Hello,

We build robot arms and sell them through dealers, who install them for packing and inspection lines. They keep asking for a six-axis collaborative arm with a wrist camera and two parallel grippers, so that it can set down one item and take the next in one visit. We expect to sell 1,000 a year.

It has to carry 4 kg, tooling included, at 900 mm reach, and repeat within ±0.1 mm. Typical items weigh up to 0.4 kg each: cartons 50 mm wide, and tins held from inside a sunk lid 34 mm wide and 24 mm deep. We want at least 150°/s from the three axes nearest the base and 200°/s from the wrist. The first and last axes must turn 240° each way. Without tooling the arm may weigh 25 kg, so that it can be lifted onto its table.

It works beside people without a fence, to ISO 10218-1 and ISO/TS 15066, in dust and splashes (IP54). Operators lead it by the wrist and may pull on the camera housing with 50 N. They need buttons there, and the camera needs its own light. If power fails, the arm must hold its load, and a service engineer must still be able to move a joint by hand. Dealers should be able to change a faulty joint themselves.

Our control box supplies 48 V DC; a typical cycle should draw no more than 220 W. The table has four M10 threads on a 148 mm circle and two 6 mm pins 164 mm apart. The tool face follows ISO 9409-1-50-4-M6. Other tools take 24 V and signals from M8 sockets beside it, one with eight pins and one with five.

Our shop turns, mills, grinds, bends sheet and welds. Regular suppliers do every kind of casting, forging, extrusion, plastic and rubber moulding, printing, heat treatment, coating and circuit boards.

Regards,
Product management

---

## What the shoulder has to hold

J2, the shoulder, decides the arm's size. At 900 mm the payload asks 4 × 9.81 × 0.9 = 35 N m. The links' own weight adds an estimated 72 N m, which makes 107 N m. Stretched as far as it goes, the wrist centre stands 429 + 411.5 + 106 = 946.5 mm out, and with the load's centre there the total rises to about 119 N m.

The wrist has an easier task. With the load's centre 150 mm beyond the flange, its lever about J4 is √(106² + 263²) = 284 mm. That gives 11 N m, and about 14 N m with the wrist's own parts. Pointing outward, it puts the load 840.5 + 284 = 1,124 mm from J2, which must then hold about 129 N m if the arm weighs its full 22.6 kg.

The tooling takes most of the payload: changer 0.41 kg, two grippers at 1.06 kg, and 0.32 kg for adapter and fingers, 2.9 kg in all. Two items of 0.4 kg bring it to 3.7 kg.

## Main choices

| Question | Chosen | Alternative | Why it loses |
|---|---|---|---|
| Joint sizes | three large, three small | six large | Motor and reducer are 1.36 kg heavier each. At levers of 0.84, 0.84 and 0.95 m that adds 35 N m, so J2 needs 154 of its 157 N m peak at full stretch |
| Arm's own cables | through hollow shafts | outside the joints | At 60 mm radius, 240° takes 250 mm of slack each way, in loops that catch people |
| Brake | pin that stops a slipping star | spring-applied friction brake | Its magnet must hold back the clamping force, 340 N here; the pin's spring needs 2 N |
| Large housing | cast | milled from solid | The block is about 142 × 120 × 125 mm, 5.8 kg, for each of 3,000 housings a year |

The forearm's centreline lies 130 mm beside the upper arm's. In one plane, even the tubes' waists would collide within about 170 mm of the elbow at J3's 155°.

## One joint in two sizes

Both sizes have the same stack: output flange, strain wave reducer with crossed rollers, frameless motor, brake, encoders and two boards.

| | J1 to J3 | J4 to J6 |
|---|---|---|
| Motor | 76 × 36 mm, 1.5 N m | 50 × 20 mm, 0.55 N m |
| Reducer | size 25, ratio 121 | size 17, ratio 101 |
| Rated / peak torque | 129 / 157 N m | 39 / 54 N m |
| Speed | 150°/s | 225°/s |
| Cable tube bore | 17 mm | 9 mm |

Rated torque allows for about 71 % efficiency: 1.5 × 121 × 0.71 = 129 N m. At the wrist's ratio of 101 it would be 108 N m, 2 % less than the 110 that J2 holds at 900 mm if the arm weighs its full 22.6 kg. The large reducer is of the high-torque kind, good for 140 N m on average. At 150°/s the large motor turns at 317 rad/s and generates 0.15 × 317 × 0.816 = 39 V between lines, under the 48 V supply.

One encoder ring turns with the rotor and gives the fine angle. The other turns with the cable tube and tells which of the 121 motor turns applies, or of the 101 in the wrist.

## Holding without power

The smallest useful brake works on the rotor, where J2's 129 N m shrink to 1 N m. A spring lifts a pin between the four spokes of a star, and the star slips on the rotor. Two faces under a 340 N disc spring, at about 20 mm radius and 0.15 friction, give 2 N m, or 242 N m at the joint. The wrist slips at 58 N m. The slip spares the reducer when the pin drops at speed.

Stopping the star's 0.53 J within 0.7 mm of rubber travel puts 2 × 0.53 / 0.0007 = 1.5 kN on the pin. It therefore runs in a steel guide held in a rubber buffer. A pin 4 mm thick would bend to about 1,100 MPa under 1.4 kN, close to what hardened steel bears, and if it broke, the arm would fall. At 5 mm it is 1,100 × (4/5)³ × 1.5 / 1.4 = 603 MPa, where quenched and tempered 42CrMo4 yields at about 900. The star's spokes bear up to 1,100 MPa at the root, so their steel's hardness and fatigue life have to be worked out.

The solenoid pulls in at 0.8 A and holds at 0.25 A. Six then take 6 × 0.25² × 15 = 5.6 W; at full current they would take 58 of the 220 W.

## Seams that a dealer can open

Every link meets the next in a spigot with a dowel, an O-ring and radial screws: ten M4 on the large seams, twelve M3 on the small. A rubber band covers the screws. The O-ring's 1.5 mm cord lies in 1.25 mm, a squeeze of 17 %.

When the brake slips, each of the twelve M4 in the large output flange must hold 242 / 0.0385 / 12 = 524 N by friction. About 4 kN of preload at 0.15 gives 600 N.

The upper arm is 86 mm across at its waist with 4 mm of wall. J2's peak torque bends it there to 157,000 / (π × 41² × 4) = 7 MPa, so strength doesn't set the wall.

## Camera and grippers

The camera looks along the tool axis, 75 mm beside it. The grippers lean 60° to either side, square to the camera's arm. Their bodies reach 45 mm toward the pod, which starts at 52 mm.

One finger serves both grips. Mounted outward, a pair closes on 33 to 71 mm; turned round, it spreads inside 13 to 51 mm.

## Materials and processes

| Pieces | Material | Process and what it asks |
|---|---|---|
| Housings, base, arm, elbow, forearm | A356 | gravity die cast over sand cores; walls of 4 to 5.5 mm, seats machined |
| Output flanges, rear plates, end body, tool flange, adapter | 6061-T6 | turned, then drilled or milled |
| Rotor shafts, cable tubes, brake pin | 42CrMo4 | quenched and tempered, turned, ground on running faces |
| Brake hub; star | phosphor bronze; spring steel | turned; milled, then hardened |
| Caps, pod head and shell | PC-ABS | injection moulded; about 2.5 mm walls and draft |
| Ratchet guard | PA6 | injection moulded |
| Cap bands, buttons, pod gaskets | silicone | moulded |
| Seam bands, brake buffer | NBR | moulded |
| Camera bracket, fingers | 6061-T6 | milled |
| Boards | FR4 | placed and reflowed |

Reducers, motors, bearings, shaft seals, O-rings, solenoids, camera, changer and grippers are bought.

## Wires that twist

Power and data run from joint to joint, and a separate coax serves the camera. Beyond each hollow shaft the wires make a loose turn round the axis, which winds tighter or wider as the joint moves. The end board feeds the two M8 sockets with 24 V. The grippers' cable is strapped outside, because it runs to their own box.

## Assembly and service

Each joint is built and closed up to its boards on the bench. The modules then join from the base outward, with each harness threaded at mid-travel. Each seam gets its screws and rubber band as it closes. End module, pod and the caps with their buttons and bands follow, then the tooling.

To change a joint, the dealer takes off its cap, unplugs the harnesses and opens the seams on either side. In the wrist, the harness through the hollow shaft stays with its joint, so its far end must be unplugged too: under the next cap, or for J6 in the end module and pod. The new joint needs calibrating.

## Check against the brief

| Target | Verdict |
|---|---|
| 4 kg at 900 mm | Met for torque: with the load's centre at 900 mm J2 holds 107 of 129 N m, on link masses that add up to 21.7 kg. At the arm's full 22.6 kg it is about 72 × 22.6 / 21.7 + 35 = 110 N m. With the load's centre 1,124 mm out it is about (119 − 37) × 22.6 / 21.7 + 44 = 129 N m, which leaves nothing of the rated 129: the controller must cut the payload beyond 900 mm, by a limit still to be worked out. The motor's heat in the closed joint is to be tested |
| Two 0.4 kg items | Met: 3.7 kg with tooling |
| Carton and tin | Met: 50 mm lies within 33 to 71, 34 mm within 13 to 51, and the 45 mm fingers reach 24 mm down |
| ±0.1 mm | To be tested. It equals 23 arcseconds at J2; the encoder resolves 0.1, so the reducer decides |
| 150 and 200°/s | To be tested under load; 39 and 33 V of 48 V |
| 240° each way | To be tested: the joints turn 270°, but J6's wires need a wider bend and a life test and the grippers' outside cable has to follow |
| 25 kg | Met: 22.6 kg |
| IP54 | To be tested |
| ISO 10218-1, ISO/TS 15066 | Missed until the grippers' cable is changed as below and contact sensing has a second channel; then to be tested. Contact is sensed from motor current, by one processor with both encoders on one SPI bus. ISO 10218-1 asks for category 3, PL d, so a second channel has to be designed |
| 50 N on the pod | To be tested: each M3 under the camera shelf sees about 800 N, against some 2 kN of preload, but the plastic shell and the long spacers carry the pull too, and their bending has to be worked out |
| Buttons, camera light | Met: four buttons and a light board |
| Leading by the wrist | Not shown: its control, and the hand force it takes against the reducers' friction, are still to be worked out |
| Hold without power | To be tested, also from full speed: 242 against 129 N m if friction is 0.15, after a small drop |
| Move by hand without power | To be tested for the force it takes: support the arm, press the button in the joint's cap or, with the cap off, the solenoid's plunger |
| Joint changed by dealer | To be tested: it comes out at two seams, but wires must be threaded again and the joint calibrated |
| 48 V; 220 W | 48 V met; 220 W to be tested, including up to 24 V × 1.5 A = 36 W for the grippers once the arm feeds them |
| Table, tool face, M8 sockets | Met: four holes for M10 on 148 mm and two of 6 mm 164 mm apart; four M6 on 50 mm with a 63 mm spigot; eight and five pins, both with 24 V |

Weak spots:
- J2 has 15 % in hand at the rated point if the arm weighs its full 22.6 kg, but the links' weight is an estimate. The price is speed: J1 to J3 turn at the 150°/s asked for and no faster.
- The grippers' outside cable hangs in a loop at the wrist, 855 mm long, which can catch. They should plug into the eight-pin M8 socket instead; the end board must then supply both and pass on their commands. Its RS-485 driver, the socket's pins and the program for it have to be worked out.
- The star may turn 90° before it meets the pin. That is 0.7° at the joint, or 12 mm at 900 mm from J2 alone.
- Taking a cap off is slow if someone is trapped, so each has a recessed silicone button over the solenoid's plunger. It is one more opening to test for IP54, and a finger has to push it 3.5 mm deep, which needs a trial with the arm's weight on the pin. J1 and J6 may then be moved by 45° at most, or they lose count of their turns; a way to restore it is still missing.
- At the ends of J4's and J6's travel the wires bend to an estimated 8 mm radius, where 10 mm is usual. These harnesses must be rerouted for 10 mm, then pass a life test.
- The camera doesn't look along either gripper, so the arm must turn between looking and gripping.

The model that follows still has the grippers' cable outside and only one channel to sense contact. The arm can't be released like that: people could be hurt.

design.py (build123d, millimetres) builds the pieces and their assembly, and ends with product, the parts list, where each made piece names the folder of its shop programs. Its other words: bodies: what moves as one, the first standing still; joins: how the copies of a body hold; joints: a tree, each at 0 in the pose drawn; stops: copies that meet at the end of a range; couples: gears, screws, belts and cables; followers: pushed along until they touch; springs: their two ends; order: each copy with the way it comes from, and how far; show: about six seconds of the product at work; stands: false if it is held, hung or bolted down; mounted: what a wall, door or bench holds; yearly: how many are made in a year; spec: the ratings, loads, sizes and flows of such a product; drives: what moves each axis; tools: tool points with their payload; harnesses: wires and cables with their ends, holds and runs, cut to length. Part 1 of 4:

FILE: design.py
"""Six-axis collaborative arm of 900 mm reach and 4 kg payload, with wrist camera and two parallel grippers."""

import math
from collections import defaultdict
from types import SimpleNamespace

from build123d import *


# ---------------------------------------------------------------- skeleton
SHOULDER_HEIGHT, UPPER_ARM, FOREARM, WRIST_STEP = 145, 429, 411.5, 106
UPPER_ARM_OFFSET, FOREARM_OFFSET, FLANGE_REACH = 146, 16, 113
POSE = (35, 0, 90, 0, 90, 35)  # the controller's angles of J1 to J6
TRAVEL = (270, 180, 155, 180, 180, 270)  # each way from the controller's zero

# ---------------------------------------------------------------- fits
SLIP, SPIGOT_PLAY, PRESS, BOND, STRETCH = 0.015, 0.03, 0.01, 0.03, 0.6  # on the radius
LEAD_IN, EDGE = 0.5, 0.3
PITCH = {3: 0.5, 4: 0.7, 5: 0.8, 6: 1}
CLEAR = {3: 3.4, 4: 4.5, 5: 5.5, 6: 6.6, 10: 11}
CAP_HEAD = {3: (5.5, 2.5), 4: (7, 3), 5: (8.5, 4), 6: (10, 5), 10: (16, 8)}  # ISO 4762: head, key
SUNK_HEAD = {3: (6.72, 2), 4: (8.96, 2.5)}  # ISO 10642: head, key
SINK = 0.2  # countersunk heads lie this far under the face
DOWEL_D, DOWEL_LENGTH, DOWEL_SET = 3, 8, 5

# ---------------------------------------------------------------- joints
# A joint's z runs from its output to its cap; z = 0 is the axis of its side port, which points along +x.
WALL, CAP_WALL, BAND_THICK, SEAM_GAP = 4, 2.5, 1.5, 0.5
SEAL_CORD, THIN_CORD, TUBE_SEAL, OUTPUT_SEAL = 1.5, 1, 4, 4
GLAND_FROM, GLAND_TO, GLAND_DEPTH = 2, 4, 1.25  # the O-ring's groove in a spigot
GEAR_SCREWS, ROLLERS, SLOTS, POLES, RATCHET_TEETH = 12, 36, 18, 16, 4
BRIM, PILOT, WASHER, WASHER_STRIP, LIP, PORT_FLANGE = 3, 1.5, 1, 0.3, 1.5, 8
RETAINER_THICK, RETAINER_EAR, RETAINER_NIP, RETAINER_ANGLES = 2, 3.5, 0.1, (52, 172, 292)
TUBE_WALL, TUBE_BEARING, RING_THICK = 1.5, 4, 1.5
PLATE_ANGLES, STANDOFF_ANGLES = (80, 170, 260, 350), (31, 157, 275)
BRAKE_ANGLE, SENSOR_ANGLE, HEAD_ANGLES, BUS_HEADINGS = 112, 205, (300, 20), (58, 70)
NOTCH_WIDTH, LEAD_NOTCH, BRAKE_NOTCH, STANDOFF_AF, STANDOFF_THREAD = 12, 8, 12, 5, 6
NOSE_PLAY, DRIVE_DOG, DRIVE_SLOT, DRIVE_DEPTH = 0.01, 6, 6.1, 3  # retaining compound fills the play beside the dogs
RATCHET_AT, RATCHET_THICK, NUT_FOOT, NUT_PITCH, SPANNER_SLOT = 4.5, 2, 1.2, 0.75, 4  # heights from the rear plate
SPOKE_TIP, SPOKE_GAP, SPOKE_FLANK, FLANK_ANGLE = 3, 1.2, 1.8, 30
BOARD_GAP, BOARD, BOARD_HOLE, PEG_HOLE, WAY_WIDTH, COAX_LINK = 7, 1.6, 3.2, 3, 11, 6
GUARD_GAP, GUARD_WALL, GUARD_TAB, GUARD_DRAFT, PLATE_NOTCH = 1, 1.5, 2, 0.75, 5
ROD_D, FOOT_D, FOOT_LENGTH, COLLAR_D, COLLAR_THICK, BRAKE_STROKE = 2, 5, 10, 11, 2.5, 3
SPRING_D, SPRING_WIRE, SPRING_COILS, SPRING_FREE, SPRING_SEAT = 3.6, 0.3, 10, 14.5, 14  # 2 N with the brake off, 1.3 N with it on
GUIDE_D, GUIDE_HEAD, GUIDE_TOP, GUIDE_ROOM, GUIDE_VENT = 7, 8, 1, 3.9, 2
BUFFER_D, BUFFER_LENGTH, BUFFER_SQUEEZE, BUFFER_SEAT, BUFFER_FLANGE = 10, 13, 0.1, 12, 13.5
BRIDGE_IN, BRIDGE_LEG, BRIDGE_OUT, BRIDGE_WIDTH, BRIDGE_SPAN = -5.5, -1, 5.5, 25, 14
BRIDGE_UNDER, BRIDGE_TOP, BRIDGE_SCREWS = 8, 11.5, ((2.5, 9.75), (2.5, -9.75))
SOLENOID_D, SOLENOID_LENGTH = 11, 18
SPRING_FITTED = RATCHET_AT - BRAKE_STROKE - FOOT_LENGTH + SPRING_SEAT
BUS_PINS = ("+48V", "+48V", "CANH", "GND", "GND", "CANL")  # Micro-Fit 2x3
BRAKE_PINS, SENSOR_PINS = ("+HOLD", "BRAKE"), ("TMOTOR", "GND")
CAP_POCKET, ZERO_MARK = 7, (1.2, 0.8)
RELEASE_HOLE, RELEASE_RIM, RELEASE_SINK, RELEASE_GAP = 12, 14.4, 0.8, 0.5  # for the button in each cap that frees the brake
BEAD_TILT = 0.3  # the cap band's beads grow with its height: 10 to 22 % of squeeze all round
SEAT_CHAMFER = 0.8  # beside the seam bands, so that the countersink passes


def joint_size(**sizes):
    """A joint's sizes, with those that follow from them. Round sizes are radii."""
    s = SimpleNamespace(**sizes)
    s.socket = s.ring + s.band + SEAM_GAP
    s.mouth = s.face + s.socket
    s.neck, s.groove, s.room = s.seam - 0.5, s.seam - BAND_THICK, s.barrel - WALL
    s.gear_face = s.mouth + s.web
    s.race_face = s.gear_face + s.spline_width
    s.journal, s.bearing_seat, s.bearing_width = s.bearing[0] / 2, s.bearing[1] / 2, s.bearing[2]
    s.front_bearing = s.seat - 1
    s.hub_face = s.front_bearing - WASHER - LIP - s.seal_width
    s.rear_bearing = s.deck - s.bearing_width
    s.sleeve_top = s.rear_bearing + PILOT
    s.motor_mid = s.floor + 1 + s.stator_length / 2
    s.nose, s.nose_face, s.nose_shoulder = s.journal - 0.5, s.gear_face + 7, s.hub_face - 1.5
    s.boss_circle, s.standoff_circle, s.post_circle = s.stator + 5, s.disc - 4.5, s.disc - 2.5
    s.dowel_circle, s.pin_circle = s.spigot + 3, s.stator + BUFFER_SEAT / 2
    s.track, s.seal_seat, s.seal_at = s.spigot + 1.5, s.gear_outside + 1, s.gear_face - 2.2
    s.nut_at = RATCHET_AT + RATCHET_THICK + s.disc_spring[3] - s.spring_set
    s.clutch, s.nut_sleeve = math.ceil(s.disc_spring[0]) / 2, s.disc_spring[1] / 2 - 0.1
    s.retainer_circle = s.clutch + 3.5
    s.shaft_end, s.nut_top = s.tube_bearing_at - 0.3, s.tube_bearing_at + TUBE_BEARING
    s.rings_at, s.power_at = s.nut_top + 2, s.nut_top + 4
    s.control_at = s.power_at + BOARD + BOARD_GAP
    s.way_circle, s.sleeve_notches = s.standoff_circle - 1.5, ((s.lead_angle, LEAD_NOTCH), (BRAKE_ANGLE, BRAKE_NOTCH))
    s.spoke_circle = s.pin_circle - ROD_D / 2 - SPOKE_GAP
    s.guard_circle = s.spoke_circle + GUARD_GAP + GUARD_WALL / 2
    s.way_angle = STANDOFF_ANGLES[0] - math.degrees((WAY_WIDTH / 2 + 3.8) / s.way_circle)
    return s


LARGE = joint_size(
    name="Large", barrel=60, seam=58, crest=3, top=73, edge=6, blend=20, port=66, face=66 - UPPER_ARM_OFFSET,
    rim=(33, 26), cap_rim=(44, 20), ring=6.5, band=10, post_angles=(45, 135, 225, 315),
    spigot=51, throat=43.5, screw=4, seam_screws=10, seam_screw=12, gear_screw=30, output_screw=25,
    web=6, seat=-23, floor=-15, deck=31, disc=53.5, post=32, tracks=(15, 22.5),
    gear=25, gear_outside=55, gear_circle=51, race=43.5, race_width=19.5, roller=5.5,
    spline=42.5, spline_width=10, output_circle=38.5, teeth=32,
    stator=38, stator_bore=22, stator_length=36, stack=24, bearing=(25, 37, 7), bearing_name=6805,
    inner_ring=14.4, waves=6, seal_width=5, tube=10, tube_bearing=(6704, 13.5), tube_bearing_at=9, thread_at=5,
    bundle=5, header=(-24, 2), stacker="Long stacking connector", stack_rows=27, plug_room=(28, 24), board_eye=18, grommet=16,
    disc_spring=(42, 30.4, 0.7, 1.6), spring_set=0.65,  # 340 N on the flat of its curve: the brake slips at 2 N m
    spoke_root=10, spoke_fillet=8, guard_ends=(-35, 55), bead=0.85, lead_angle=240, motor_plug=(48.5, 295), plug_way=(50, 24), motor_pins=("MU", "MV", "MW"),
    tails=(28, 26, 100, 60), lead_pitch=2.5, lead_sag=-5, coax_tail=30, motor_wire=("AWG14 PTFE", 14),  # free lengths at shaft, port, motor and thermistor
    ratio=121, gear_torque=140, rated=129, peak=157, speed=150)  # 240 teeth held, 242 turning
SMALL = joint_size(
    name="Small", barrel=45, seam=43, crest=2, top=56, edge=4.5, blend=15, port=47, face=47 - WRIST_STEP,
    rim=(21, 29), cap_rim=(29.5, 23), ring=3.5, band=7.5, post_angles=(60, 180, 300),
    spigot=36, throat=30.5, screw=3, seam_screws=12, seam_screw=10, gear_screw=25, output_screw=16,
    web=4, seat=-17, floor=-11, deck=16, disc=39, post=30, tracks=(11, 18.5),
    gear=17, gear_outside=40, gear_circle=37, race=31, race_width=16.5, roller=4,
    spline=30, spline_width=6.5, output_circle=27, teeth=22,
    stator=25, stator_bore=15, stator_length=20, stack=14, bearing=(17, 26, 5), bearing_name=6803,
    inner_ring=9.95, waves=4, seal_width=4, tube=6, tube_bearing=(6701, 9), tube_bearing_at=7, thread_at=3.7,
    bundle=3.7, header=(-19, -1), stacker="Stacking connector", stack_rows=17, plug_room=(21, 20), board_eye=16, grommet=13,
    disc_spring=(34.6, 22.4, 0.5, 1.2), spring_set=0.5,  # 118 N on the flat of its curve: the brake slips at 0.57 N m
    spoke_root=8, spoke_fillet=6, guard_ends=(-40, 45), bead=0.7, lead_angle=195, motor_plug=(34.5, 238), plug_way=(35, 16), motor_pins=("MU", "MW", "MV"),
    tails=(22, 22, 42, 30), lead_pitch=2, lead_sag=5, coax_tail=24, motor_wire=("AWG22 silicone", 4.8),
    ratio=101, gear_torque=39, rated=39, peak=54, speed=225)  # 200 teeth held, 202 turning

# ---------------------------------------------------------------- base and links
BASE_FOOT, BASE_WAIST, BASE_LIP, BASE_WALL, BASE_DRAFT = 88.5, 70.5, 4, 5, 0.04
BASE_RIM, BASE_EDGE = BASE_FOOT + BASE_DRAFT * BASE_LIP, 0.5
BASE_HEIGHT = SHOULDER_HEIGHT + LARGE.face
BOLT_CIRCLE, BOLT_ANGLES, BOLT_SEAT, BOLT_POCKET, POCKET_FLARE = 74, (45, 135, 225, 315), 10, 23, 22
BOLT_WASHER = (10.5, 20, 2)  # ISO 7089
BOLT_GRIP = BOLT_SEAT + BOLT_WASHER[2]
BASE_PIN_CIRCLE, BASE_OPENING, COVER_R, COVER_THICK, COVER_CIRCLE = 82, 52, 62, 3, 56.5
COVER_RECESS, GASKET, GASKET_FITTED, GASKET_R = 3.3, 1.5, 1, 60
INLET_FACE, INLET_HEIGHT, INLET_PAD, INLET_THREAD, INLET_JACK = 82, 26, 34, 20, 15
UPPER_WAIST, FOREARM_WAIST, ELBOW_REACH = 43, 32.5, 75
ELBOW_STEP = LARGE.port - FOREARM_OFFSET
ELBOW_ROWS = ((0, 0, 0, LARGE.neck), (1.2, 11, 9.5, 57.2), (6, 25, 23, 56.5), (18, 40, 40, 54),  # x, z, turn, radius
              (35.5, 47.5, 57, 49), (55, 50, 74.5, 44.5), (ELBOW_REACH, ELBOW_STEP, 90, SMALL.neck))
CLIP_BORE, CLIP_EYE = LARGE.bundle, SMALL.throat - 4.2  # the cable clip in the elbow's outlet
P_CLIP_REACH, P_CLIP_TAB, P_CLIP_WIDTH, BASE_CLIP = 7, 2, 6, (47, 295)
UPPER_TUBE = UPPER_ARM - 2 * LARGE.port
FOREARM_TUBE = FOREARM - ELBOW_REACH - SMALL.port

# ---------------------------------------------------------------- end module
# Its z runs from J6's output to the tool, and the camera lies toward +x.
END_R, END_BORE, END_LENGTH = SMALL.seam, 32.5, FLANGE_REACH + SMALL.face
LIGHT_FROM, LIGHT_TO, LIGHT_SEAT, LAMPS, WINDOW_WIDTH = 35.5, 40.5, 40.5, 8, 12
END_SCREW_CIRCLE, END_SCREW_SEAT, END_BLEND = 36.5, 44.5, 3
ISO_SPIGOT, ISO_RECESS, ISO_CIRCLE, ISO_HEIGHT, ISO_PIN, ISO_THREAD = 31.5, 15.75, 25, 6, 6, 10  # ISO 9409-1-50-4-M6
ISO_ANGLES = (45, 135, 225, 315)
END_BOARD_R, END_BOARD_CIRCLE, END_BOARD_ANGLES, SPACER = 31.5, 25, (67, 202, 337), 3
SOCKET_ANGLES, SOCKET_AT, SOCKET_SEAT, SOCKET_AF, SOCKET_POCKET = (80, 125), 18, 39.5, 10, 10.5
SOCKET_HOLE, SOCKET_NUT, NUT_SEAT, NUT_SEAT_WIDTH, NUT_SEAT_FROM = 8.2, 2.5, END_BORE + 0.1, 11, 11
CAMERA_OFFSET, POD_IN, POD_OUT, POD_HALF, POD_CORNERS = 75, 52, 100, 33, (12, 22)
POD_SEAM, POD_FRONT, POD_END, POD_TAPER, POD_WALL, POD_GAP = 49, 117, 119.5, 2, 2.4, 0.3
POD_DOME = ((POD_SEAM, 0, 0, 0), (27, 0.5, 0.8, 0.5), (15, 1.3, 4, 1.6),  # z; in from back, front, sides
            (7, 2.8, 9.8, 4), (2.5, 5, 15.5, 7.6), (0.5, 8, 20, 12))
FLUTE_R, FLUTE_FROM, FLUTES = 14, 54, ((47.5, 37.5), (47.5, -37.5))
POD_SEAL_GAP, POD_SEAL_SQUEEZE, POD_SEAL_TO, POD_SEAL_LIP, POD_SEAL_LIP_FROM = 1.1, 0.3, 56, 3.5, 22
HEAD_GASKET, FRONT_GASKET, POD_GASKET_WIDTH, POD_GASKET_SET = 2, 3.5, 0.9, 0.8  # free heights, and their share when fitted
NECK_FLAT, NECK_HALF, NECK_FROM, NECK_TO, UPRIGHT = 40, 15, 10, 33, 60
NECK_HOLE, NECK_SCREWS, NECK_SCREW_SEAT = (20, 8), ((9.5, 17), (-9.5, 17)), 54
NECK_SEAL, NECK_GLAND, NECK_GLAND_DEPTH = 5, 1.5, 0.75  # the O-ring round the wires' hole
SHELF_FROM, SHELF_TO, SHELF_SCREWS = 40, 46, ((57.5, 9), (57.5, -9))  # the screws stand inside the head gasket
POD_POSTS, POD_POST = tuple((CAMERA_OFFSET + x, y) for x in (-12, 12) for y in (-21, 21)), 60
CAMERA_SIDE, CAMERA_SCREWS, LENS_D = 29, ((CAMERA_OFFSET, 11), (CAMERA_OFFSET, -11)), 16
SHELF_WAY = (88, 0, 12)  # x, y, diameter
BUTTON_X, BUTTON_ROWS, BUTTON_D = 70.5, (21, 34), 9
BUTTON_STEM, BUTTON_GAP, BUTTON_STOP, BUTTON_POST = 5.6, 0.1, 0.3, 8  # from the stem's tip to its switch, and to the board's edge
BUTTON_SEATS = ((0.95, 5), (0.35, 1.3))  # how far the dome has drawn in at each row, and its slope
BUTTON_BOARD_FROM, BUTTON_BOARD_TO, BUTTON_BOARD_SCREWS = 14, 38.5, ((11, 26.5), (-11, 26.5))
DIGITAL_PINS, ANALOGUE_PINS = ("+24V", "DI0", "DI1", "DI2", "DO0", "DO1", "DO2", "GND"), ("+24V", "DI3", "DO3", "AI", "GND")
POD_PINS = ("+5V", "GND", "KEY1", "KEY2", "KEY3", "KEY4", "LIGHT", "GND")

# ---------------------------------------------------------------- tooling
ADAPTER_R, ADAPTER_THICK, ADAPTER_SEAT = 37.5, 24, 8
DIAMOND_HEAD, DIAMOND_SHANK, DIAMOND_LAND, DIAMOND_WAIST = 5, 7, 1, 4
CHANGER_R, CHANGER_FOOT, CHANGER_HUB, CHANGER_ARM, CHANGER_DISC, CHANGER_ANGLE = 35.5, 8, 35, 59, 22, 60
CHANGER_SCREWS = tuple((x, y) for x in (-29, 29) for y in (-7, 7))
GRIPPER_ROUND, GRIPPER_SQUARE, GRIPPER_LENGTH, GRIPPER_FRONT, GRIPPER_SIDES, GRIPPER_CORNER = 36, 60, 88, 96, (90, 60), 6
JAW_SHUT, JAW_OPEN, JAW_LENGTH, JAW_WIDTH, JAW_TOP = 11.5, 30.5, 14, 26, 101
PINION_R = 6  # between the two jaws' racks
FINGER_WIDTH, FINGER_THICK, FINGER_LENGTH, FINGER_OFFSET, FINGER_SCREWS = 30, 5, 45, 6, ((0, 8), (0, -8))
PAD_THICK, PAD_FROM, PAD_MARGIN, PAD_CORNER = 1, 10, 0.5, 3.5
CARTON, CARTON_AT, TIN, TIN_AT, TIN_WALL = (50, 50, 100), 110, (36, 96, 80), (12, 122), 1
STRAP_WIDTH, STRAP_THICK, TOOL_CABLE = 20, 2, 6
TIE_WIDTH, TIE_THICK, TIE_HEAD, TIE_HEAD_ANGLE, FLAP_ANGLES = 4.8, 1.2, (8, 8, 5), 222, (130, 210)
HOOK_BORE, HOOK_WALL, HOOK_MOUTH, HOOK_WIDTH, HOOK_AT = 9, 2.5, 6, 10, 7.5


# ---------------------------------------------------------------- features that many pieces share
def radial(r, angle, z=None):
    xy = (r * math.cos(math.radians(angle)), r * math.sin(math.radians(angle)))
    return xy if z is None else (*xy, z)


def circle(r, angles):
    return [radial(r, a) for a in angles]


def spaced(count, first=0.5):
    return [(k + first) * 360 / count for k in range(count)]


def level(z):
    return Plane.XY.offset(z)


def inward(r, angle, z):
    """The plane that touches a round face, with its z pointing out of the metal."""
    return Plane(radial(r, angle, z), x_dir=(0, 0, 1), z_dir=radial(1, angle, 0))


def chamfered(points):
    """A closed outline of (r, z); a third number breaks that corner."""
    out = []
    for before, here, after in zip(points[-1:] + points[:-1], points, points[1:] + points[:1]):
        if len(here) == 2:
            out.append(here)
            continue
        for other in (before, after):
            share = here[2] / math.dist(here[:2], other[:2])
            out.append((here[0] + (other[0] - here[0]) * share, here[1] + (other[1] - here[1]) * share))
    return out


def spin(points, mode=Mode.ADD, rounds=()):
    """Revolves an outline about z. rounds: (r, z, radius) of the corners that are filleted."""
    with BuildSketch(Plane.XZ) as section:
        with BuildLine():
            Polyline(chamfered(points), close=True)
        make_face()
        for r, z, radius in rounds:
            fillet(section.vertices().sort_by_distance((r, z, 0))[0], radius)
    revolve(section.sketch, Axis.Z, mode=mode)


def ring(inner, outer, z0, z1, edge=0):
    corners = [(inner, z0), (outer, z0), (outer, z1), (inner, z1)]
    return [(*c, edge) if edge and c[0] else c for c in corners]


def rods(plane, places, d, length, mode=Mode.ADD):
    with BuildSketch(plane) as circles:
        with Locations(*places):
            Circle(d / 2)
    extrude(circles.sketch, length, mode=mode)


def holes(plane, places, d, depth):
    rods(plane, places, d, -depth, Mode.SUBTRACT)


def tapped(plane, places, m, depth):
    """Blind threads, with the tap drill three pitches deeper."""
    holes(plane, places, m, depth)
    holes(plane, places, m - PITCH[m], depth + 3 * PITCH[m])


def countersunk(planes, m, depth):
    head, shank = SUNK_HEAD[m][0] / 2 + SINK, CLEAR[m] / 2
    with BuildPart(mode=Mode.PRIVATE) as cutter:
        spin([(0, -depth), (shank, -depth), (shank, shank - head), (head + 0.1, 0.1), (0, 0.1)])
    add([plane * cutter.part for plane in planes], mode=Mode.SUBTRACT)


def block(x0, x1, y0, y1, z0, z1, mode=Mode.ADD):
    with Locations((x0, y0, z0)):
        Box(x1 - x0, y1 - y0, z1 - z0, align=Align.MIN, mode=mode)


def hexagon(plane, flats, length, mode=Mode.ADD):
    with BuildSketch(plane) as outline:
        RegularPolygon(flats / 2, 6, major_radius=False)
    extrude(outline.sketch, length, mode=mode)


def notches(plane, r, angles, width, length=30):
    """Round-ended slots that run outward from a circle."""
    with BuildSketch(plane) as slots:
        with Locations(*[Rot(0, 0, a) * Pos(r + length / 2, 0) for a in angles]):
            SlotCenterToCenter(length, width)
    return slots.sketch


CENTRE = [(0, 0)]


# ---------------------------------------------------------------- the seam between two links
# A seam's z = 0 is where the two faces meet; the spigot of the one stands along +z in the socket of the other.
# An O-ring lies in a groove at the spigot's root, so that it passes no screw hole. The radial screws close the fit and clamp it.
def seam_planes(s, r):
    return [inward(r, a, s.ring + s.band / 2) for a in spaced(s.seam_screws)]


def spigot_profile(s):
    end = s.socket - SEAM_GAP
    return [(s.throat, -1), (s.spigot - SPIGOT_PLAY, -1), (s.spigot - SPIGOT_PLAY, end, LEAD_IN), (s.throat, end)]


def gland(s):
    return turned(ring(s.spigot - GLAND_DEPTH, s.spigot + 1, GLAND_FROM, GLAND_TO))


def add_spigot(s, seam):
    with BuildPart(mode=Mode.PRIVATE) as spigot:
        spin(spigot_profile(s))
        add(gland(s), mode=Mode.SUBTRACT)
        for plane in seam_planes(s, s.spigot):
            holes(plane, CENTRE, s.screw, 10)
    add(seam * spigot.part)
    holes(Plane(seam), [(s.dowel_circle, 0)], DOWEL_D - 2 * PRESS, DOWEL_SET + 1)


def drill_socket(s, seam):
    countersunk([seam * plane.location for plane in seam_planes(s, s.groove)], s.screw, 7)
    rods(Plane(seam), [(s.dowel_circle, 0)], DOWEL_D + 0.1, DOWEL_LENGTH - DOWEL_SET + 0.5, Mode.SUBTRACT)


def frame(origin, x, z):
    return Plane(origin, x_dir=x, z_dir=z).location


FLIP = Rot(0, 180, 0)
ELBOW_INLET = frame((0, 0, 0), (0, 1, 0), (0, 0, -1))
ELBOW_OUTLET = frame((ELBOW_REACH, 0, ELBOW_STEP), (0, 1, 0), (1, 0, 0))
END_SEAM = frame((0, 0, 0), (0, 1, 0), (0, 0, -1))


def port(s):
    return frame((s.port, 0, 0), (0, 1, 0), (1, 0, 0))


# ---------------------------------------------------------------- a joint's skin
def barrel_radius(s, z):
    sag = s.barrel - s.seam
    arc = ((s.crest - s.mouth) ** 2 + sag ** 2) / (2 * sag)
    return s.barrel - arc + math.sqrt(arc ** 2 - (z - s.crest) ** 2)


def barrel(s, wall=0):
    """The swelling body that housing, band and cap are cut from; with a wall, the room in it."""
    top = s.top - wall
    with BuildPart(mode=Mode.PRIVATE) as body:
        with BuildSketch(Plane.XZ) as section:
            with BuildLine():
                side = ThreePointArc([(wall - barrel_radius(s, z), z) for z in (s.mouth, s.crest, top)])
                Polyline(side @ 1, (0, top), (0, s.mouth), side @ 0)
            make_face()
            fillet(section.vertices().sort_by_distance(side @ 1)[0], s.edge - wall)
        revolve(axis=Axis.Z)
    return body.part


def neck(s):
    """The side port, lofted through rings that run from its round face into the barrel in a blend."""
    rails = []
    for angle in spaced(48, 0):
        out = Vector(0, *radial(1, angle)[::-1])

        def on_barrel(r):
            return out * r + Vector(math.sqrt(max(barrel_radius(s, r * out.Z) ** 2 - (r * out.Y) ** 2, 0)), 0, 0)

        corner = on_barrel(s.neck)
        leg = s.blend * math.tanh(0.9 * (s.port - corner.X) / s.blend)
        near, far = s.neck, s.neck + leg
        while far - near > 1e-6:
            middle = (near + far) / 2
            near, far = (middle, far) if (on_barrel(middle) - corner).length < 0.55 * leg else (near, middle)
        foot = on_barrel(near)
        buried = foot + (foot - corner) * 0.3 - Vector(foot.X, foot.Y).normalized() * 0.6
        poles = (out * s.neck + Vector(s.port, 0), corner + Vector(0.7 * leg, 0), corner + Vector(0.1 * leg, 0), buried)
        rail = [sum((p * (math.comb(3, i) * (k / 7) ** i * (1 - k / 7) ** (3 - i)) for i, p in enumerate(poles)), Vector()) for k in range(8)]
        rails.append(rail + [out * (0.6 * s.neck) - Vector(5, 0)])
    rings = [Wire([Edge.make_spline(list(points), periodic=True, parameters=list(range(49)))]) for points in zip(*rails)]
    faces = [Face(rings[0]), *Shell.make_loft(rings[:-1]).faces(), *Shell.make_loft(rings[-2:], True).faces(), Face(rings[-1])]
    return Solid(Shell(faces)).fix()


def slant(height, angle, drop=0):
    return Plane((0, 0, height - drop), z_dir=(-math.sin(math.radians(angle)), 0, math.cos(math.radians(angle))))


def housing_skin(s, stock=0):
    with BuildPart(mode=Mode.PRIVATE) as skin:
        add(barrel(s))
        add(neck(s))
        split(bisect_by=slant(*s.rim, drop=-stock), keep=Keep.BOTTOM)
        rods(level(s.floor), CENTRE, 2 * s.room - 4, s.sleeve_top + 2 - s.floor)  # the motor sleeve stands out past the rim
    return skin.part


def housing_room(s, stock=0):
    """What the sand core leaves open: the gallery round the motor sleeve, and the throat of the side port."""
    sleeve, top = s.stator + 3.5, s.sleeve_top + stock
    with BuildPart(mode=Mode.PRIVATE) as throat:
        rods(Plane.YZ, CENTRE, 2 * s.throat, s.port + s.socket + 20)
        add(port(s) * turned([(0, -s.port), (s.neck - WALL - 0.5, -s.port), (s.neck - WALL - 0.5, -PORT_FLANGE, 2), (0, -PORT_FLANGE)]))
        spin([(0, s.mouth), (s.gear_outside + WALL, s.mouth), (s.gear_outside + WALL, s.floor + 3), (s.room - 1, s.floor + 3), (s.room - 1, s.top), (0, s.top)], Mode.SUBTRACT)
    with BuildPart(mode=Mode.PRIVATE) as room:
        spin([(sleeve, s.floor), (s.room, s.floor), (s.room, s.top + 10), (0, s.top + 10), (0, top), (sleeve, top)],
             rounds=[(sleeve, s.floor, 2.5), (s.room, s.floor, 2.5)])
        holes(level(top), circle(s.boss_circle - 1, PLATE_ANGLES), 10, top - s.floor)
        add(throat.part)
    return room.part


def reducer_pocket(s):
    hub, bore, ledge = s.bearing_seat + WALL, s.gear_outside, s.seal_at + OUTPUT_SEAL
    return [(0, s.mouth), (s.seal_seat + LEAD_IN, s.mouth), (s.seal_seat, s.mouth + LEAD_IN), (s.seal_seat, ledge), (bore, ledge, EDGE),
            (bore, s.seat), (hub, s.seat), (hub, s.hub_face),
            (s.bearing_seat, s.hub_face, LEAD_IN), (s.bearing_seat, s.hub_face + s.seal_width), (0, s.hub_face + s.seal_width)]


def motor_pocket(s):
    lip, floor, shoulder = s.bearing_seat - 2.5, s.front_bearing - WASHER, s.motor_mid - s.stack / 2
    return [(0, s.hub_face), (lip, s.hub_face), (lip, floor), (s.bearing_seat, floor), (s.bearing_seat, s.floor, LEAD_IN),
            (s.stator - 1, s.floor), (s.stator - 1, shoulder), (s.stator, shoulder), (s.stator, s.sleeve_top - LEAD_IN),
            (s.stator + LEAD_IN, s.sleeve_top), (0, s.sleeve_top)]


def housing(s):
    with BuildPart() as piece:
        add(housing_skin(s))
        add(housing_room(s), mode=Mode.SUBTRACT)
        add_spigot(s, port(s))
        spin(reducer_pocket(s), Mode.SUBTRACT)
        spin(motor_pocket(s), Mode.SUBTRACT)
        holes(level(s.floor + 2), circle(s.gear_circle, spaced(GEAR_SCREWS, 0.15)), s.screw, s.floor + 2 - s.seat)
        tapped(level(s.sleeve_top), circle(s.boss_circle, PLATE_ANGLES), 3, 8)
        for angle, depth in s.sleeve_notches:
            extrude(notches(level(s.sleeve_top), s.stator - 3, [angle], NOTCH_WIDTH, 8), -depth, mode=Mode.SUBTRACT)
    return piece.part


def cap_room(s):
    with BuildPart(mode=Mode.PRIVATE) as room:
        add(barrel(s, CAP_WALL))
        extrude(notches(level(s.deck + s.post), s.post_circle, s.post_angles, CAP_POCKET + 3.6), 12, taper=-2, mode=Mode.SUBTRACT)
        fillet(room.edges(Select.NEW), CAP_WALL / 2)  # where the screw pockets meet wall and roof
    return room.part


def cap_skin(s):
    floor, crown = s.deck + s.post + CAP_WALL, s.post_circle - 1
    with BuildPart(mode=Mode.PRIVATE) as skin:
        add(barrel(s))
        split(bisect_by=slant(*s.cap_rim), keep=Keep.TOP)
        spin([(crown - 0.8, s.top), (crown - 0.3, s.top - 0.5), (crown + 0.3, s.top - 0.5), (crown + 0.8, s.top)], Mode.SUBTRACT)
        extrude(notches(level(floor), s.post_circle, s.post_angles, CAP_POCKET), 12, taper=-2, mode=Mode.SUBTRACT)
        holes(level(floor), circle(s.post_circle, s.post_angles), CLEAR[3], CAP_WALL)
    return skin.part


def cap(s):
    with BuildPart() as piece:
        add(cap_skin(s))
        add(cap_room(s), mode=Mode.SUBTRACT)
        holes(level(s.top), [at_brake(s)], RELEASE_RIM, RELEASE_SINK)
        holes(level(s.top), [at_brake(s)], RELEASE_HOLE, CAP_WALL + 1)
    return piece.part


def cap_band(s):
    """The soft wedge between housing and cap; its lip lies inside the housing's milled rim, and the cap's screws squeeze a bead on each face."""
    with BuildPart(mode=Mode.PRIVATE) as bead:
        add(barrel(s, 0.7))
        add(barrel(s, CAP_WALL - 0.7), mode=Mode.SUBTRACT)
        split(bisect_by=slant(s.rim[0] - s.bead, s.rim[1] + BEAD_TILT), keep=Keep.TOP)
        split(bisect_by=slant(s.cap_rim[0] + s.bead, s.cap_rim[1] - BEAD_TILT), keep=Keep.BOTTOM)
    with BuildPart() as piece:
        add(barrel(s))
        split(bisect_by=slant(*s.rim), keep=Keep.TOP)
        rods(level(s.mouth), CENTRE, 2 * s.room, s.top - s.mouth)
        split(bisect_by=slant(*s.rim, drop=2.5), keep=Keep.TOP)
        split(bisect_by=slant(*s.cap_rim), keep=Keep.BOTTOM)
        holes(level(s.top), CENTRE, 2 * (s.room - 1.2), s.top - s.mouth)
        add(bead.part)
    return piece.part


def turned(profile):
    with BuildPart() as piece:
        spin(profile)
    return piece.part


def seam_band_profile(s):
    return [(s.groove - STRETCH, 0), (s.seam, 0, EDGE), (s.seam, s.band, EDGE), (s.groove - STRETCH, s.band)]


# ---------------------------------------------------------------- a joint's made insides
def flange_profile(s):
    """Its web shields the lip seal in the housing's mouth, which runs on the hard anodised track behind it."""
    web, ledge, pilot = s.seal_seat - 0.3, s.seal_at - 0.3, s.teeth + 2 - SLIP
    hub, seat, way = s.tube + 3.6, s.tube + 1, s.tube - 0.6
    return [(s.spigot, s.face, LEAD_IN), (s.seam, s.face, EDGE), (s.seam, s.face + s.ring - BAND_THICK), (s.groove, s.face + s.ring),
            (s.groove, s.mouth - SEAM_GAP), (web, s.mouth - SEAM_GAP), (web, ledge, EDGE), (s.track, ledge), (s.track, s.gear_face, 0.7), (pilot, s.gear_face),
            (pilot, s.gear_face + 1, EDGE), (hub, s.gear_face + 1), (hub, s.gear_face + 2.5, LEAD_IN), (seat, s.gear_face + 2.5, EDGE),
            (seat, s.mouth + 2), (s.tube, s.mouth + 2), (s.tube, s.mouth + 1), (way, s.mouth + 1), (way, s.mouth, EDGE), (s.spigot, s.mouth)]


def zero_mark(s):
    return inward(s.seam, 180, s.face + (s.ring - BAND_THICK + EDGE) / 2)


def output_flange(s):
    with BuildPart() as piece:
        spin(flange_profile(s))
        holes(zero_mark(s), CENTRE, *ZERO_MARK)
        holes(level(s.gear_face), circle(s.output_circle, spaced(GEAR_SCREWS)), CLEAR[s.screw], s.web)
        drill_socket(s, Pos(0, 0, s.face))
    return piece.part


def cable_tube_seats(s):
    """Radius, start and end of the foot that is pressed into the flange, the track for seal and bearing, and the encoder ring's seat."""
    foot, end = s.gear_face + 2.5, s.deck + s.rings_at
    return [(s.tube + 1 + 2 * PRESS, s.mouth + 2, foot), (s.tube - PRESS / 2, foot, end - RING_THICK), (s.tube - 0.5 + PRESS, end - RING_THICK, end)]


def cable_tube_profile(s, stock=0):
    (foot, start, _), (track, shoulder, step), (seat, _, end) = ((r + stock, *span) for r, *span in cable_tube_seats(s))
    bore = s.tube - TUBE_WALL
    return [(bore, start, EDGE), (foot, start, EDGE + stock), (foot, shoulder), (track, shoulder), (track, step, 0.15), (seat, step),
            (seat, end, EDGE + stock), (bore, end, EDGE)]


def cable_guide_profile(s):
    """A bush in the flange's mouth, where the wires turn toward the next joint. Its collar is shut in under the cable tube."""
    bore, body, collar = s.tube - TUBE_WALL - 0.2, s.tube - 0.65, s.tube - 0.05
    return [(bore, s.mouth - 2, 0.6), (body, s.mouth - 2), (body, s.mouth + 1), (collar, s.mouth + 1), (collar, s.mouth + 2), (bore, s.mouth + 2, EDGE)]


def shaft_profile(s, stock=0):
    """With stock, as turned: nose and journals are ground."""
    bore, nose, journal, seat = s.tube + 0.5, s.nose - NOSE_PLAY + stock, s.journal + PRESS / 2 + stock, s.journal + 1.25
    collar, end = s.motor_mid - s.stack / 2 - 1, s.deck + s.shaft_end
    run_out = [(journal, s.deck + s.thread_at - 1), (journal - stock, s.deck + s.thread_at - 0.7)] if stock else []
    return [(bore, s.nose_face), (nose, s.nose_face, EDGE), (nose, s.nose_shoulder), (journal, s.nose_shoulder, 0.2), (journal, s.front_bearing + s.bearing_width),
            (seat, s.front_bearing + s.bearing_width), (seat, collar - 2), (seat + 1, collar - 2), (seat + 1, collar), (seat, collar),
            (seat, s.rear_bearing, EDGE), (journal, s.rear_bearing), *run_out, (journal - stock, end, LEAD_IN), (bore, end)]


def rotor_shaft(s):
    """The slot across its nose takes a holding key while the brake nut is tightened, and then the wave generator's dogs."""
    with BuildPart() as piece:
        spin(shaft_profile(s))
        block(-s.journal, s.journal, -DRIVE_SLOT / 2, DRIVE_SLOT / 2, s.nose_face, s.nose_face + DRIVE_DEPTH, Mode.SUBTRACT)
    return piece.part


def rear_plate_profile(s):
    """The rear bearing locates the rotor both ways: it stands a little proud, and the retainer clamps its outer ring on the lip."""
    lip, hub, under = s.bearing_seat - LIP, s.bearing_seat + 2, s.rear_bearing - LIP
    recess, floor = s.retainer_circle + RETAINER_EAR + 0.2, s.deck - RETAINER_NIP
    return [(lip, under, EDGE), (hub, under, EDGE), (hub, s.rear_bearing), (s.stator - SLIP, s.rear_bearing, EDGE), (s.stator - SLIP, s.sleeve_top), (s.disc, s.sleeve_top, EDGE),
            (s.disc, s.deck, EDGE), (recess + RETAINER_NIP, s.deck), (recess, floor), (s.bearing_seat, floor, EDGE), (s.bearing_seat, s.rear_bearing), (lip, s.rear_bearing)]


def bearing_retainer(s):
    screws = circle(s.retainer_circle, RETAINER_ANGLES)
    with BuildPart() as piece:
        with BuildSketch() as outline:
            Circle(s.retainer_circle - 1)
            with Locations(*screws):
                Circle(RETAINER_EAR)
            fillet([v for v in outline.vertices() if abs(v.Y) > 1e-3 and math.isclose(math.hypot(v.X, v.Y), s.retainer_circle - 1, abs_tol=1e-3)], 1.5)
            Circle(s.bearing_seat - LIP, mode=Mode.SUBTRACT)
        extrude(amount=RETAINER_THICK)
        holes(level(RETAINER_THICK), screws, CLEAR[3], RETAINER_THICK)
    return piece.part


def at_brake(s, x=0, y=0):
    return tuple(Vector(s.pin_circle + x, y).rotate(Axis.Z, BRAKE_ANGLE))[:2]


def rear_plate_threads(s):
    return circle(s.standoff_circle, STANDOFF_ANGLES + s.guard_ends) + circle(s.post_circle, s.post_angles) + [at_brake(s, *p) for p in BRIDGE_SCREWS]


def rear_plate_ways(s):
    """Radius, angle and width of the notches for the harness, the motor's plug and that of its thermistor."""
    return [(s.disc - PLATE_NOTCH + WAY_WIDTH / 2, s.way_angle, WAY_WIDTH), (s.plug_way[0], s.motor_plug[1], s.plug_way[1]), (s.standoff_circle, SENSOR_ANGLE, 9)]


def rear_plate(s):
    with BuildPart() as piece:
        spin(rear_plate_profile(s))
        top = level(s.deck)
        holes(top, circle(s.boss_circle, PLATE_ANGLES), CLEAR[3], s.bearing_width)
        holes(top, rear_plate_threads(s), 3, s.bearing_width)
        holes(top, circle(s.retainer_circle, RETAINER_ANGLES), 3, s.bearing_width)
        holes(top, [at_brake(s)], BUFFER_SEAT, s.deck - s.sleeve_top)
        for r, angle, width in rear_plate_ways(s):
            extrude(notches(top, r, [angle], width), -s.bearing_width, mode=Mode.SUBTRACT)
    return piece.part


def brake_hub_profile(s):
    """The nut's foot clamps it, and the bearing's inner ring under it, on the shaft's shoulder."""
    bore, toe, neck_r, cup, face = s.journal + BOND, s.journal + 1.25, s.journal + 2.5, s.journal + 1.35, s.deck + RATCHET_AT
    return [(bore, s.deck, 0.2), (toe, s.deck), (neck_r, s.deck + 0.5), (neck_r, face - 1.5), (s.clutch, face - 1.5, EDGE), (s.clutch, face),
            (cup, face, EDGE), (cup, s.deck + NUT_FOOT), (bore, s.deck + NUT_FOOT)]


def brake_nut_profile(s, bore):
    """From the rear plate. Piloted on the journal and run down to its foot, it gives the disc spring its set.
    It carries the motor's encoder ring, and the bearing that steadies the cable tube."""
    seat, ring_pilot, rim, face = s.nut_top - 0.5, s.tracks[1] - 3 - BOND, s.tracks[1] + 3, s.nut_sleeve + 1.5
    pilot, foot, race, sleeve_at = s.journal + SLIP, s.journal + 1.25, s.tube_bearing[1] - PRESS / 2, RATCHET_AT + 0.2
    return [(pilot, NUT_FOOT, 0.2), (foot, NUT_FOOT, 0.2), (foot, sleeve_at), (s.nut_sleeve, sleeve_at, EDGE), (s.nut_sleeve, s.nut_at), (face, s.nut_at, EDGE),
            (face, seat - 2), (rim, seat - 2, EDGE), (rim, seat), (ring_pilot, seat), (ring_pilot, s.nut_top), (race, s.nut_top, EDGE), (race, s.tube_bearing_at),
            (bore, s.tube_bearing_at), (bore, s.thread_at), (pilot, s.thread_at - 0.4)]


def brake_nut(s):
    with BuildPart() as piece:
        spin(brake_nut_profile(s, s.journal))
        extrude(notches(level(s.nut_top), s.tracks[1] + 2.5, spaced(4), SPANNER_SLOT), -3, mode=Mode.SUBTRACT)  # for a hook spanner
    return piece.part


def ratchet(s):
    """A star of spring steel. The clutch frees the rotor, so the pin stops only the star: 0.5 J from full speed, 0.3 J in the wrist.
    On the buffered pin that is 1.5 kN on a flat flank of the tip, and 1100 MPa at most at the spoke's root."""
    root, tip = s.clutch - 1, s.spoke_circle
    side = [(root, s.spoke_root / 2), (tip - SPOKE_FLANK, SPOKE_TIP / 2), (tip, SPOKE_TIP / 2 - SPOKE_FLANK * math.tan(math.radians(FLANK_ANGLE)))]
    with BuildPart() as piece:
        with BuildSketch() as outline:
            with PolarLocations(0, RATCHET_TEETH):
                Polygon(*[(x, -y) for x, y in side], *side[::-1], align=None)
            Circle(s.clutch)
            fillet(outline.vertices().sort_by_distance((0, 0))[:2 * RATCHET_TEETH], s.spoke_fillet)
            Circle(s.nut_sleeve + 0.12, mode=Mode.SUBTRACT)
        extrude(amount=RATCHET_THICK)
    return piece.part


def guard_arch(s):
    """Room for the head of the rear plate's screw that the guard steps over."""
    with BuildPart(mode=Mode.PRIVATE) as room:
        with BuildSketch(), Locations(radial(s.boss_circle, PLATE_ANGLES[-1])):
            Circle(3.5)
        extrude(amount=3.5, taper=3)
    return room.part


def ratchet_guard(s):
    """A fence across the side port, which keeps the harness and its loose turn off the ratchet and the encoder ring."""
    height, (start, end) = s.power_at - 2, s.guard_ends
    with BuildPart() as piece:
        with BuildSketch():
            SlotArc(Edge.make_circle(s.guard_circle, start_angle=start - 7, end_angle=end + 7), GUARD_WALL)
        extrude(amount=height, taper=GUARD_DRAFT)
        with BuildSketch(), Locations(*[Rot(0, 0, a) * Pos(s.guard_circle - 0.3, 0) for a in s.guard_ends]):
            RectangleRounded(s.disc - 1 - s.guard_circle, 6.5, 0.8, align=(Align.MIN, Align.CENTER))
        extrude(amount=GUARD_TAB, taper=GUARD_DRAFT)
        with BuildSketch(), Locations(*circle(s.standoff_circle, s.guard_ends)):
            Circle(CLEAR[3] / 2)
        extrude(amount=GUARD_TAB, taper=GUARD_DRAFT, mode=Mode.SUBTRACT)
        add(guard_arch(s), mode=Mode.SUBTRACT)
        with BuildSketch(level(height)), Locations(radial(s.way_circle, s.way_angle)):
            Circle(WAY_WIDTH / 2)
        extrude(amount=RATCHET_AT + RATCHET_THICK + 2 - height, taper=3, mode=Mode.SUBTRACT)  # under the grommet
    return piece.part


def brake_pin_profile(stock=0):
    """From the underside of the collar, whose edge is left square so that a spoke can't ride over it. With stock, as turned: the foot is ground.
    It runs in its guide alone: the solenoid's rod only bears on its flat top, wherever the bridge has settled."""
    foot = FOOT_D / 2 - 2 * PRESS + stock
    return [(0, -FOOT_LENGTH), (foot, -FOOT_LENGTH, 0.15 + stock), (foot, 0), (COLLAR_D / 2, 0), (COLLAR_D / 2, COLLAR_THICK), (0, COLLAR_THICK)]


def brake_guide_profile():
    """From the top of the rear plate. A steel cup for the pin's foot and its spring, vented so that air doesn't damp them."""
    body, vent, bottom = GUIDE_D / 2, GUIDE_VENT / 2, -SPRING_SEAT - 1
    return [(vent, bottom), (body, bottom, LEAD_IN), (body, 0), (GUIDE_HEAD / 2, 0), (GUIDE_HEAD / 2, GUIDE_TOP, EDGE),
            (FOOT_D / 2, GUIDE_TOP, EDGE), (FOOT_D / 2, -FOOT_LENGTH), (GUIDE_ROOM / 2, -FOOT_LENGTH), (GUIDE_ROOM / 2, -SPRING_SEAT), (vent, -SPRING_SEAT)]


def brake_socket_profile():
    """From the top of the rear plate, into which it is pressed. The buffer stands on its lip."""
    seat, body, bore, bottom = BUFFER_SEAT / 2 + 2 * PRESS, BUFFER_SEAT / 2 - 0.2, BUFFER_D / 2, -BUFFER_LENGTH - 1
    return [(bore - 0.5, bottom), (body, bottom, EDGE), (body, -6.5), (seat, -5.5), (seat, 0), (BUFFER_FLANGE / 2, 0), (BUFFER_FLANGE / 2, GUIDE_TOP, EDGE),
            (bore, GUIDE_TOP, LEAD_IN), (bore, -BUFFER_LENGTH), (bore - 0.5, -BUFFER_LENGTH)]


def make_brake_socket():
    return turned(brake_socket_profile())


def make_brake_buffer():
    """A sleeve of 90 Shore A, squeezed between guide and socket. It lets the pin give way by 0.5 to 1.1 mm under the star's blow."""
    return turned(ring(GUIDE_D / 2 - BUFFER_SQUEEZE, BUFFER_D / 2 + BUFFER_SQUEEZE, -BUFFER_LENGTH, 0))


def make_brake_guide():
    return turned(brake_guide_profile())


def make_brake_pin():
    return turned(brake_pin_profile())


def make_brake_spring():
    return turned(ring(SPRING_D / 2 - SPRING_WIRE, SPRING_D / 2, 0, SPRING_FITTED))


def make_brake_bridge():
    half = BRIDGE_WIDTH / 2
    with BuildPart() as piece:
        block(BRIDGE_IN, BRIDGE_OUT, -half, half, 0, BRIDGE_TOP)
        block(BRIDGE_IN, BRIDGE_LEG, -half, half, 0, BRIDGE_UNDER, Mode.SUBTRACT)
        block(BRIDGE_IN, BRIDGE_OUT, -BRIDGE_SPAN / 2, BRIDGE_SPAN / 2, 0, BRIDGE_UNDER, Mode.SUBTRACT)
        holes(level(BRIDGE_TOP), CENTRE, 6, BRIDGE_TOP)
        holes(level(BRIDGE_TOP), BRIDGE_SCREWS, CLEAR[3], BRIDGE_TOP)
    return piece.part


def brake_button_profile(s):
    """From the cap's outer face, with its rim flush. A barbed collar seals in the roof. The stem hangs in a flat web, which always
    draws it back, and ends just above the solenoid's tail as that stands with the brake on."""
    r, behind, rim = RELEASE_HOLE / 2 + 0.2, -CAP_WALL - 0.1, RELEASE_RIM / 2 - 0.1
    bore, stem, tip = r - 0.8, 2.5, s.deck + BRIDGE_TOP + SOLENOID_LENGTH + 2 + BRAKE_STROKE + RELEASE_GAP - s.top
    return [(0, tip), (stem, tip, EDGE), (stem, -1.7), (bore, -1.7), (bore, behind - 1), (r - 0.3, behind - 1), (r + 0.4, behind), (r, behind),
            (r, -RELEASE_SINK), (rim, -RELEASE_SINK), (rim, 0, EDGE), (bore, 0), (bore, -1.2), (stem, -1.2), (stem, -0.3), (0, -0.3)]


def joint_board(s, centre_hole, brake_notch):
    with BuildPart() as piece:
        with BuildSketch():
            Circle(s.disc)
            Circle(centre_hole / 2, mode=Mode.SUBTRACT)
            with Locations(Rot(0, 0, BRAKE_ANGLE) * Pos(s.pin_circle + 8, 0)):
                RectangleRounded(30, brake_notch, 6, mode=Mode.SUBTRACT)
        extrude(amount=BOARD)
        holes(level(BOARD), circle(s.standoff_circle, STANDOFF_ANGLES), BOARD_HOLE, BOARD)
        extrude(notches(Plane.XY, s.post_circle, s.post_angles, 7.5), BOARD, mode=Mode.SUBTRACT)
        extrude(notches(Plane.XY, s.way_circle, [s.way_angle], WAY_WIDTH), BOARD, mode=Mode.SUBTRACT)
    return piece.part


def bus_sockets(s):
    """Mouth and heading of the control board's two bus sockets: one faces the hollow shaft, one the notch to the side port."""
    notch = Vector(radial(s.way_circle, s.way_angle))
    return [(target - Vector(radial(reach, heading)), heading) for target, reach, heading in zip((Vector(), notch), s.plug_room, BUS_HEADINGS)]


def coax_sockets(s):
    """The control board's two coax receptacles, between the hollow shaft and the notch to the side port."""
    return [radial(s.way_circle / 2 + side * COAX_LINK / 2, s.way_angle) for side in (-1, 1)]


def control_board(s):
    with BuildPart() as piece:
        add(joint_board(s, s.board_eye, SOLENOID_D + 2))
        pegs = [mouth + Vector(radial(-4.6, heading)) for mouth, heading in bus_sockets(s)]  # Micro-Fit 3.0 headers
        holes(level(BOARD), pegs, PEG_HOLE, BOARD)
    return piece.part


def make_large_housing(): return housing(LARGE)
def make_small_housing(): return housing(SMALL)
def make_large_cap(): return cap(LARGE)
def make_small_cap(): return cap(SMALL)
def make_large_cap_band(): return cap_band(LARGE)
def make_small_cap_band(): return cap_band(SMALL)
def make_large_brake_button(): return turned(brake_button_profile(LARGE))
def make_small_brake_button(): return turned(brake_button_profile(SMALL))
def make_large_seam_band(): return turned(seam_band_profile(LARGE))
def make_small_seam_band(): return turned(seam_band_profile(SMALL))
def make_large_output_flange(): return output_flange(LARGE)
def make_small_output_flange(): return output_flange(SMALL)
def make_large_cable_tube(): return turned(cable_tube_profile(LARGE))
def make_small_cable_tube(): return turned(cable_tube_profile(SMALL))
def make_large_cable_guide(): return turned(cable_guide_profile(LARGE))
def make_small_cable_guide(): return turned(cable_guide_profile(SMALL))
def make_large_rotor_shaft(): return rotor_shaft(LARGE)
def make_small_rotor_shaft(): return rotor_shaft(SMALL)
def make_large_rear_plate(): return rear_plate(LARGE)
def make_small_rear_plate(): return rear_plate(SMALL)
def make_large_bearing_retainer(): return bearing_retainer(LARGE)
def make_small_bearing_retainer(): return bearing_retainer(SMALL)
def make_large_brake_hub(): return turned(brake_hub_profile(LARGE))

def make_small_brake_hub(): return turned(brake_hub_profile(SMALL))
def make_large_brake_nut(): return brake_nut(LARGE)
def make_small_brake_nut(): return brake_nut(SMALL)
def make_large_brake_ratchet(): return ratchet(LARGE)
def make_small_brake_ratchet(): return ratchet(SMALL)
def make_large_ratchet_guard(): return ratchet_guard(LARGE)
def make_small_ratchet_guard(): return ratchet_guard(SMALL)
def make_large_power_board(): return joint_board(LARGE, LARGE.grommet, BRIDGE_WIDTH + 2)
def make_small_power_board(): return joint_board(SMALL, SMALL.grommet, BRIDGE_WIDTH + 2)
def make_large_control_board(): return control_board(LARGE)
def make_small_control_board(): return control_board(SMALL)


# ---------------------------------------------------------------- a joint's bought insides
def roller_level(s):
    return s.seat - BRIM - 1.4 * s.roller


def raceway(s):
    z, half = roller_level(s), (s.roller + 0.04) / math.sqrt(2)
    return [(s.race - half, z), (s.race, z - half), (s.race + half, z), (s.race, z + half)]


def make_outer_race(s):
    with BuildPart() as piece:
        spin(ring(s.race + 0.05, s.gear_outside - SLIP, s.seat - BRIM - s.race_width, s.seat - BRIM, EDGE))
        spin(raceway(s), Mode.SUBTRACT)
        holes(level(s.seat), circle(s.gear_circle, spaced(GEAR_SCREWS, 0.15)), CLEAR[s.screw], s.gear_screw)
    return piece.part


def make_inner_race(s):
    with BuildPart() as piece:
        spin(ring(s.teeth + 1, s.race, s.race_face, s.seat - BRIM - 0.5, EDGE))
        spin(raceway(s), Mode.SUBTRACT)
        holes(level(s.mouth + s.output_screw + 1), circle(s.output_circle, spaced(GEAR_SCREWS)), s.screw, s.output_screw)
    return piece.part


def make_crossed_rollers(s):
    with BuildPart() as piece:
        spin(ring(s.race - 0.4, s.race + 0.4, roller_level(s) - 0.4, roller_level(s) + 0.4))
        with Locations(*[Rot(0, 0, a) * Pos(s.race, 0, roller_level(s)) * Rot(0, 45 * (-1) ** k, 0) for k, a in enumerate(spaced(ROLLERS))]):
            Cylinder(s.roller / 2, s.roller - 0.2)
    return piece.part


def make_circular_spline(s):
    with BuildPart() as piece:
        spin([(s.teeth + 2, s.gear_face, EDGE), (s.spline, s.gear_face, EDGE), (s.spline, s.race_face), (s.teeth + 0.1, s.race_face),
              (s.teeth + 0.1, s.gear_face + 1.2), (s.teeth + 2, s.gear_face + 1.2)])
        holes(level(s.race_face), circle(s.output_circle, spaced(GEAR_SCREWS)), CLEAR[s.screw], s.spline_width)
    return piece.part


def gear_seal_bore(s):
    return s.race + 1.5


def make_flexspline(s):
    bore, start, groove = s.teeth - 0.8, s.gear_face + 1.5, gear_seal_bore(s)
    with BuildPart() as piece:
        spin([(bore, start), (s.teeth, start), (s.teeth, s.race_face), (bore + 0.4, s.race_face + 1), (bore + 0.4, s.seat - 1.4), (s.race, s.seat - 1.4),
              (s.race, s.seat - BRIM), (s.gear_outside - SLIP, s.seat - BRIM), (s.gear_outside - SLIP, s.seat, LEAD_IN), (s.race, s.seat), (s.race, s.seat - 1), (bore, s.seat - 1)])
        spin(ring(groove, groove + SEAL_CORD + 0.5, s.seat - 1.2, s.seat), Mode.SUBTRACT)  # the O-ring hugs its inner wall
        holes(level(s.seat), circle(s.gear_circle, spaced(GEAR_SCREWS, 0.15)), CLEAR[s.screw], BRIM)
    return piece.part


def make_wave_generator(s):
    """It comes loose with the reducer, and slides onto the shaft by hand. Its two dogs are in view as they enter the slot."""
    cam, start, hub = s.teeth - 0.85, s.gear_face + 1.5, s.nose + 5
    with BuildPart() as piece:
        block(-hub + 1, hub - 1, SLIP - DRIVE_DOG / 2, DRIVE_DOG / 2 - SLIP, s.nose_face, s.nose_face + DRIVE_DEPTH - 0.3)
        chamfer(piece.edges().filter_by(Axis.X).group_by(Axis.Z)[-1], 0.8)
        rods(level(start), CENTRE, 2 * s.tube + 1, s.nose_shoulder - start, Mode.SUBTRACT)
        spin([(s.tube + TUBE_SEAL, start), (cam, start, EDGE), (cam, s.race_face + 2.5, EDGE), (hub, s.race_face + 2.5), (hub, s.nose_shoulder, LEAD_IN),
              (s.nose, s.nose_shoulder, 0.2), (s.nose, s.nose_face), (s.tube + TUBE_SEAL, s.nose_face)])
        rods(level(start), circle(s.tube + TUBE_SEAL + 3.5, (90, 270)), 3, 4, Mode.SUBTRACT)  # a pin spanner here holds the rotor in service
    return piece.part


def make_stator(s):
    coil = s.stator - s.stator_bore - 3
    with BuildPart() as piece:
        spin(ring(s.stator_bore, s.stator - BOND, -s.stack / 2, s.stack / 2, EDGE))
        with PolarLocations(s.stator_bore + 1 + coil / 2, SLOTS, s.lead_angle):
            Box(coil, math.tau * s.stator_bore / SLOTS - 0.4, s.stator_length)
    return piece.part


def make_magnet_rotor(s):
    outside = s.stator_bore - 0.5
    with BuildPart() as piece:
        spin(ring(s.journal + 1.25 + BOND, outside, -s.stack / 2 - 1, s.stack / 2 + 1, EDGE))
        with PolarLocations(outside, POLES):
            Box(4, 0.8, s.stack + 2, mode=Mode.SUBTRACT)
    return piece.part


def make_bearing_inner(s):
    with BuildPart() as piece:
        spin(ring(s.journal, s.inner_ring, 0, s.bearing_width))
        with Locations((0, 0, s.bearing_width / 2)):
            Torus(s.inner_ring + 0.8, 1.27, mode=Mode.SUBTRACT)
    return piece.part


def make_bearing_outer(s):
    with BuildPart() as piece:
        spin(ring(s.inner_ring + 0.3, s.bearing_seat, 0, s.bearing_width, EDGE))
        with Locations((0, 0, s.bearing_width / 2)):
            Torus(s.inner_ring + 0.8, 1.25)  # the row of balls
    return piece.part


def tube_bearing_ring(s, outer):
    middle = (s.tube + s.tube_bearing[1]) / 2
    with BuildPart() as piece:
        spin(ring(*((middle - 0.2, s.tube_bearing[1]) if outer else (s.tube, middle - 0.5)), 0, TUBE_BEARING, 0.2))
        with Locations((0, 0, TUBE_BEARING / 2)):
            Torus(middle, 0.8 if outer else 0.82, mode=Mode.ADD if outer else Mode.SUBTRACT)  # the row of balls
    return piece.part


def make_tube_bearing_inner(s): return tube_bearing_ring(s, False)
def make_tube_bearing_outer(s): return tube_bearing_ring(s, True)


def make_preload_washer(s):
    """Under the front bearing, whose outer ring slides. Its crests stand 0.2 into that ring: 30 N of preload, 20 in the wrist."""
    rise = WASHER + 0.2 - WASHER_STRIP
    rims = [Edge.make_spline([radial(r, a, rise * math.sin(math.radians(s.waves * a / 2)) ** 2) for a in spaced(48, 0)], periodic=True, parameters=list(range(49)))
            for r in (s.bearing_seat - 2.4, s.bearing_seat - 0.4)]
    with BuildPart() as piece:
        add(Solid.extrude(Face.make_surface_from_curves(*rims), (0, 0, WASHER_STRIP)))
    return piece.part


def make_disc_spring(s):
    """Pressed nearly flat, and drawn 0.1 into both nut and ratchet."""
    outside, inside, thick, free = s.disc_spring
    high = free - s.spring_set + 0.2
    return turned([(inside / 2, -thick), (outside / 2, -high), (outside / 2, thick - high), (inside / 2 + 0.2, 0), (inside / 2, 0)])


def lip_seal(shaft, bore, width):
    lip, outside = shaft - 0.2, bore + 0.1
    return turned([(lip, 0), (shaft + 1.2, 0), (shaft + 1.6, width - 1), (outside - 1.2, width - 1), (outside - 1.2, 0), (outside, 0),
                   (outside, width, EDGE), (shaft + 0.5, width), (lip, 1)])


def make_lip_seal(s): return lip_seal(s.journal, s.bearing_seat, s.seal_width)
def make_tube_seal(s): return lip_seal(s.tube, s.tube + TUBE_SEAL, TUBE_SEAL)
def make_output_seal(s): return lip_seal(s.track, s.seal_seat, OUTPUT_SEAL)
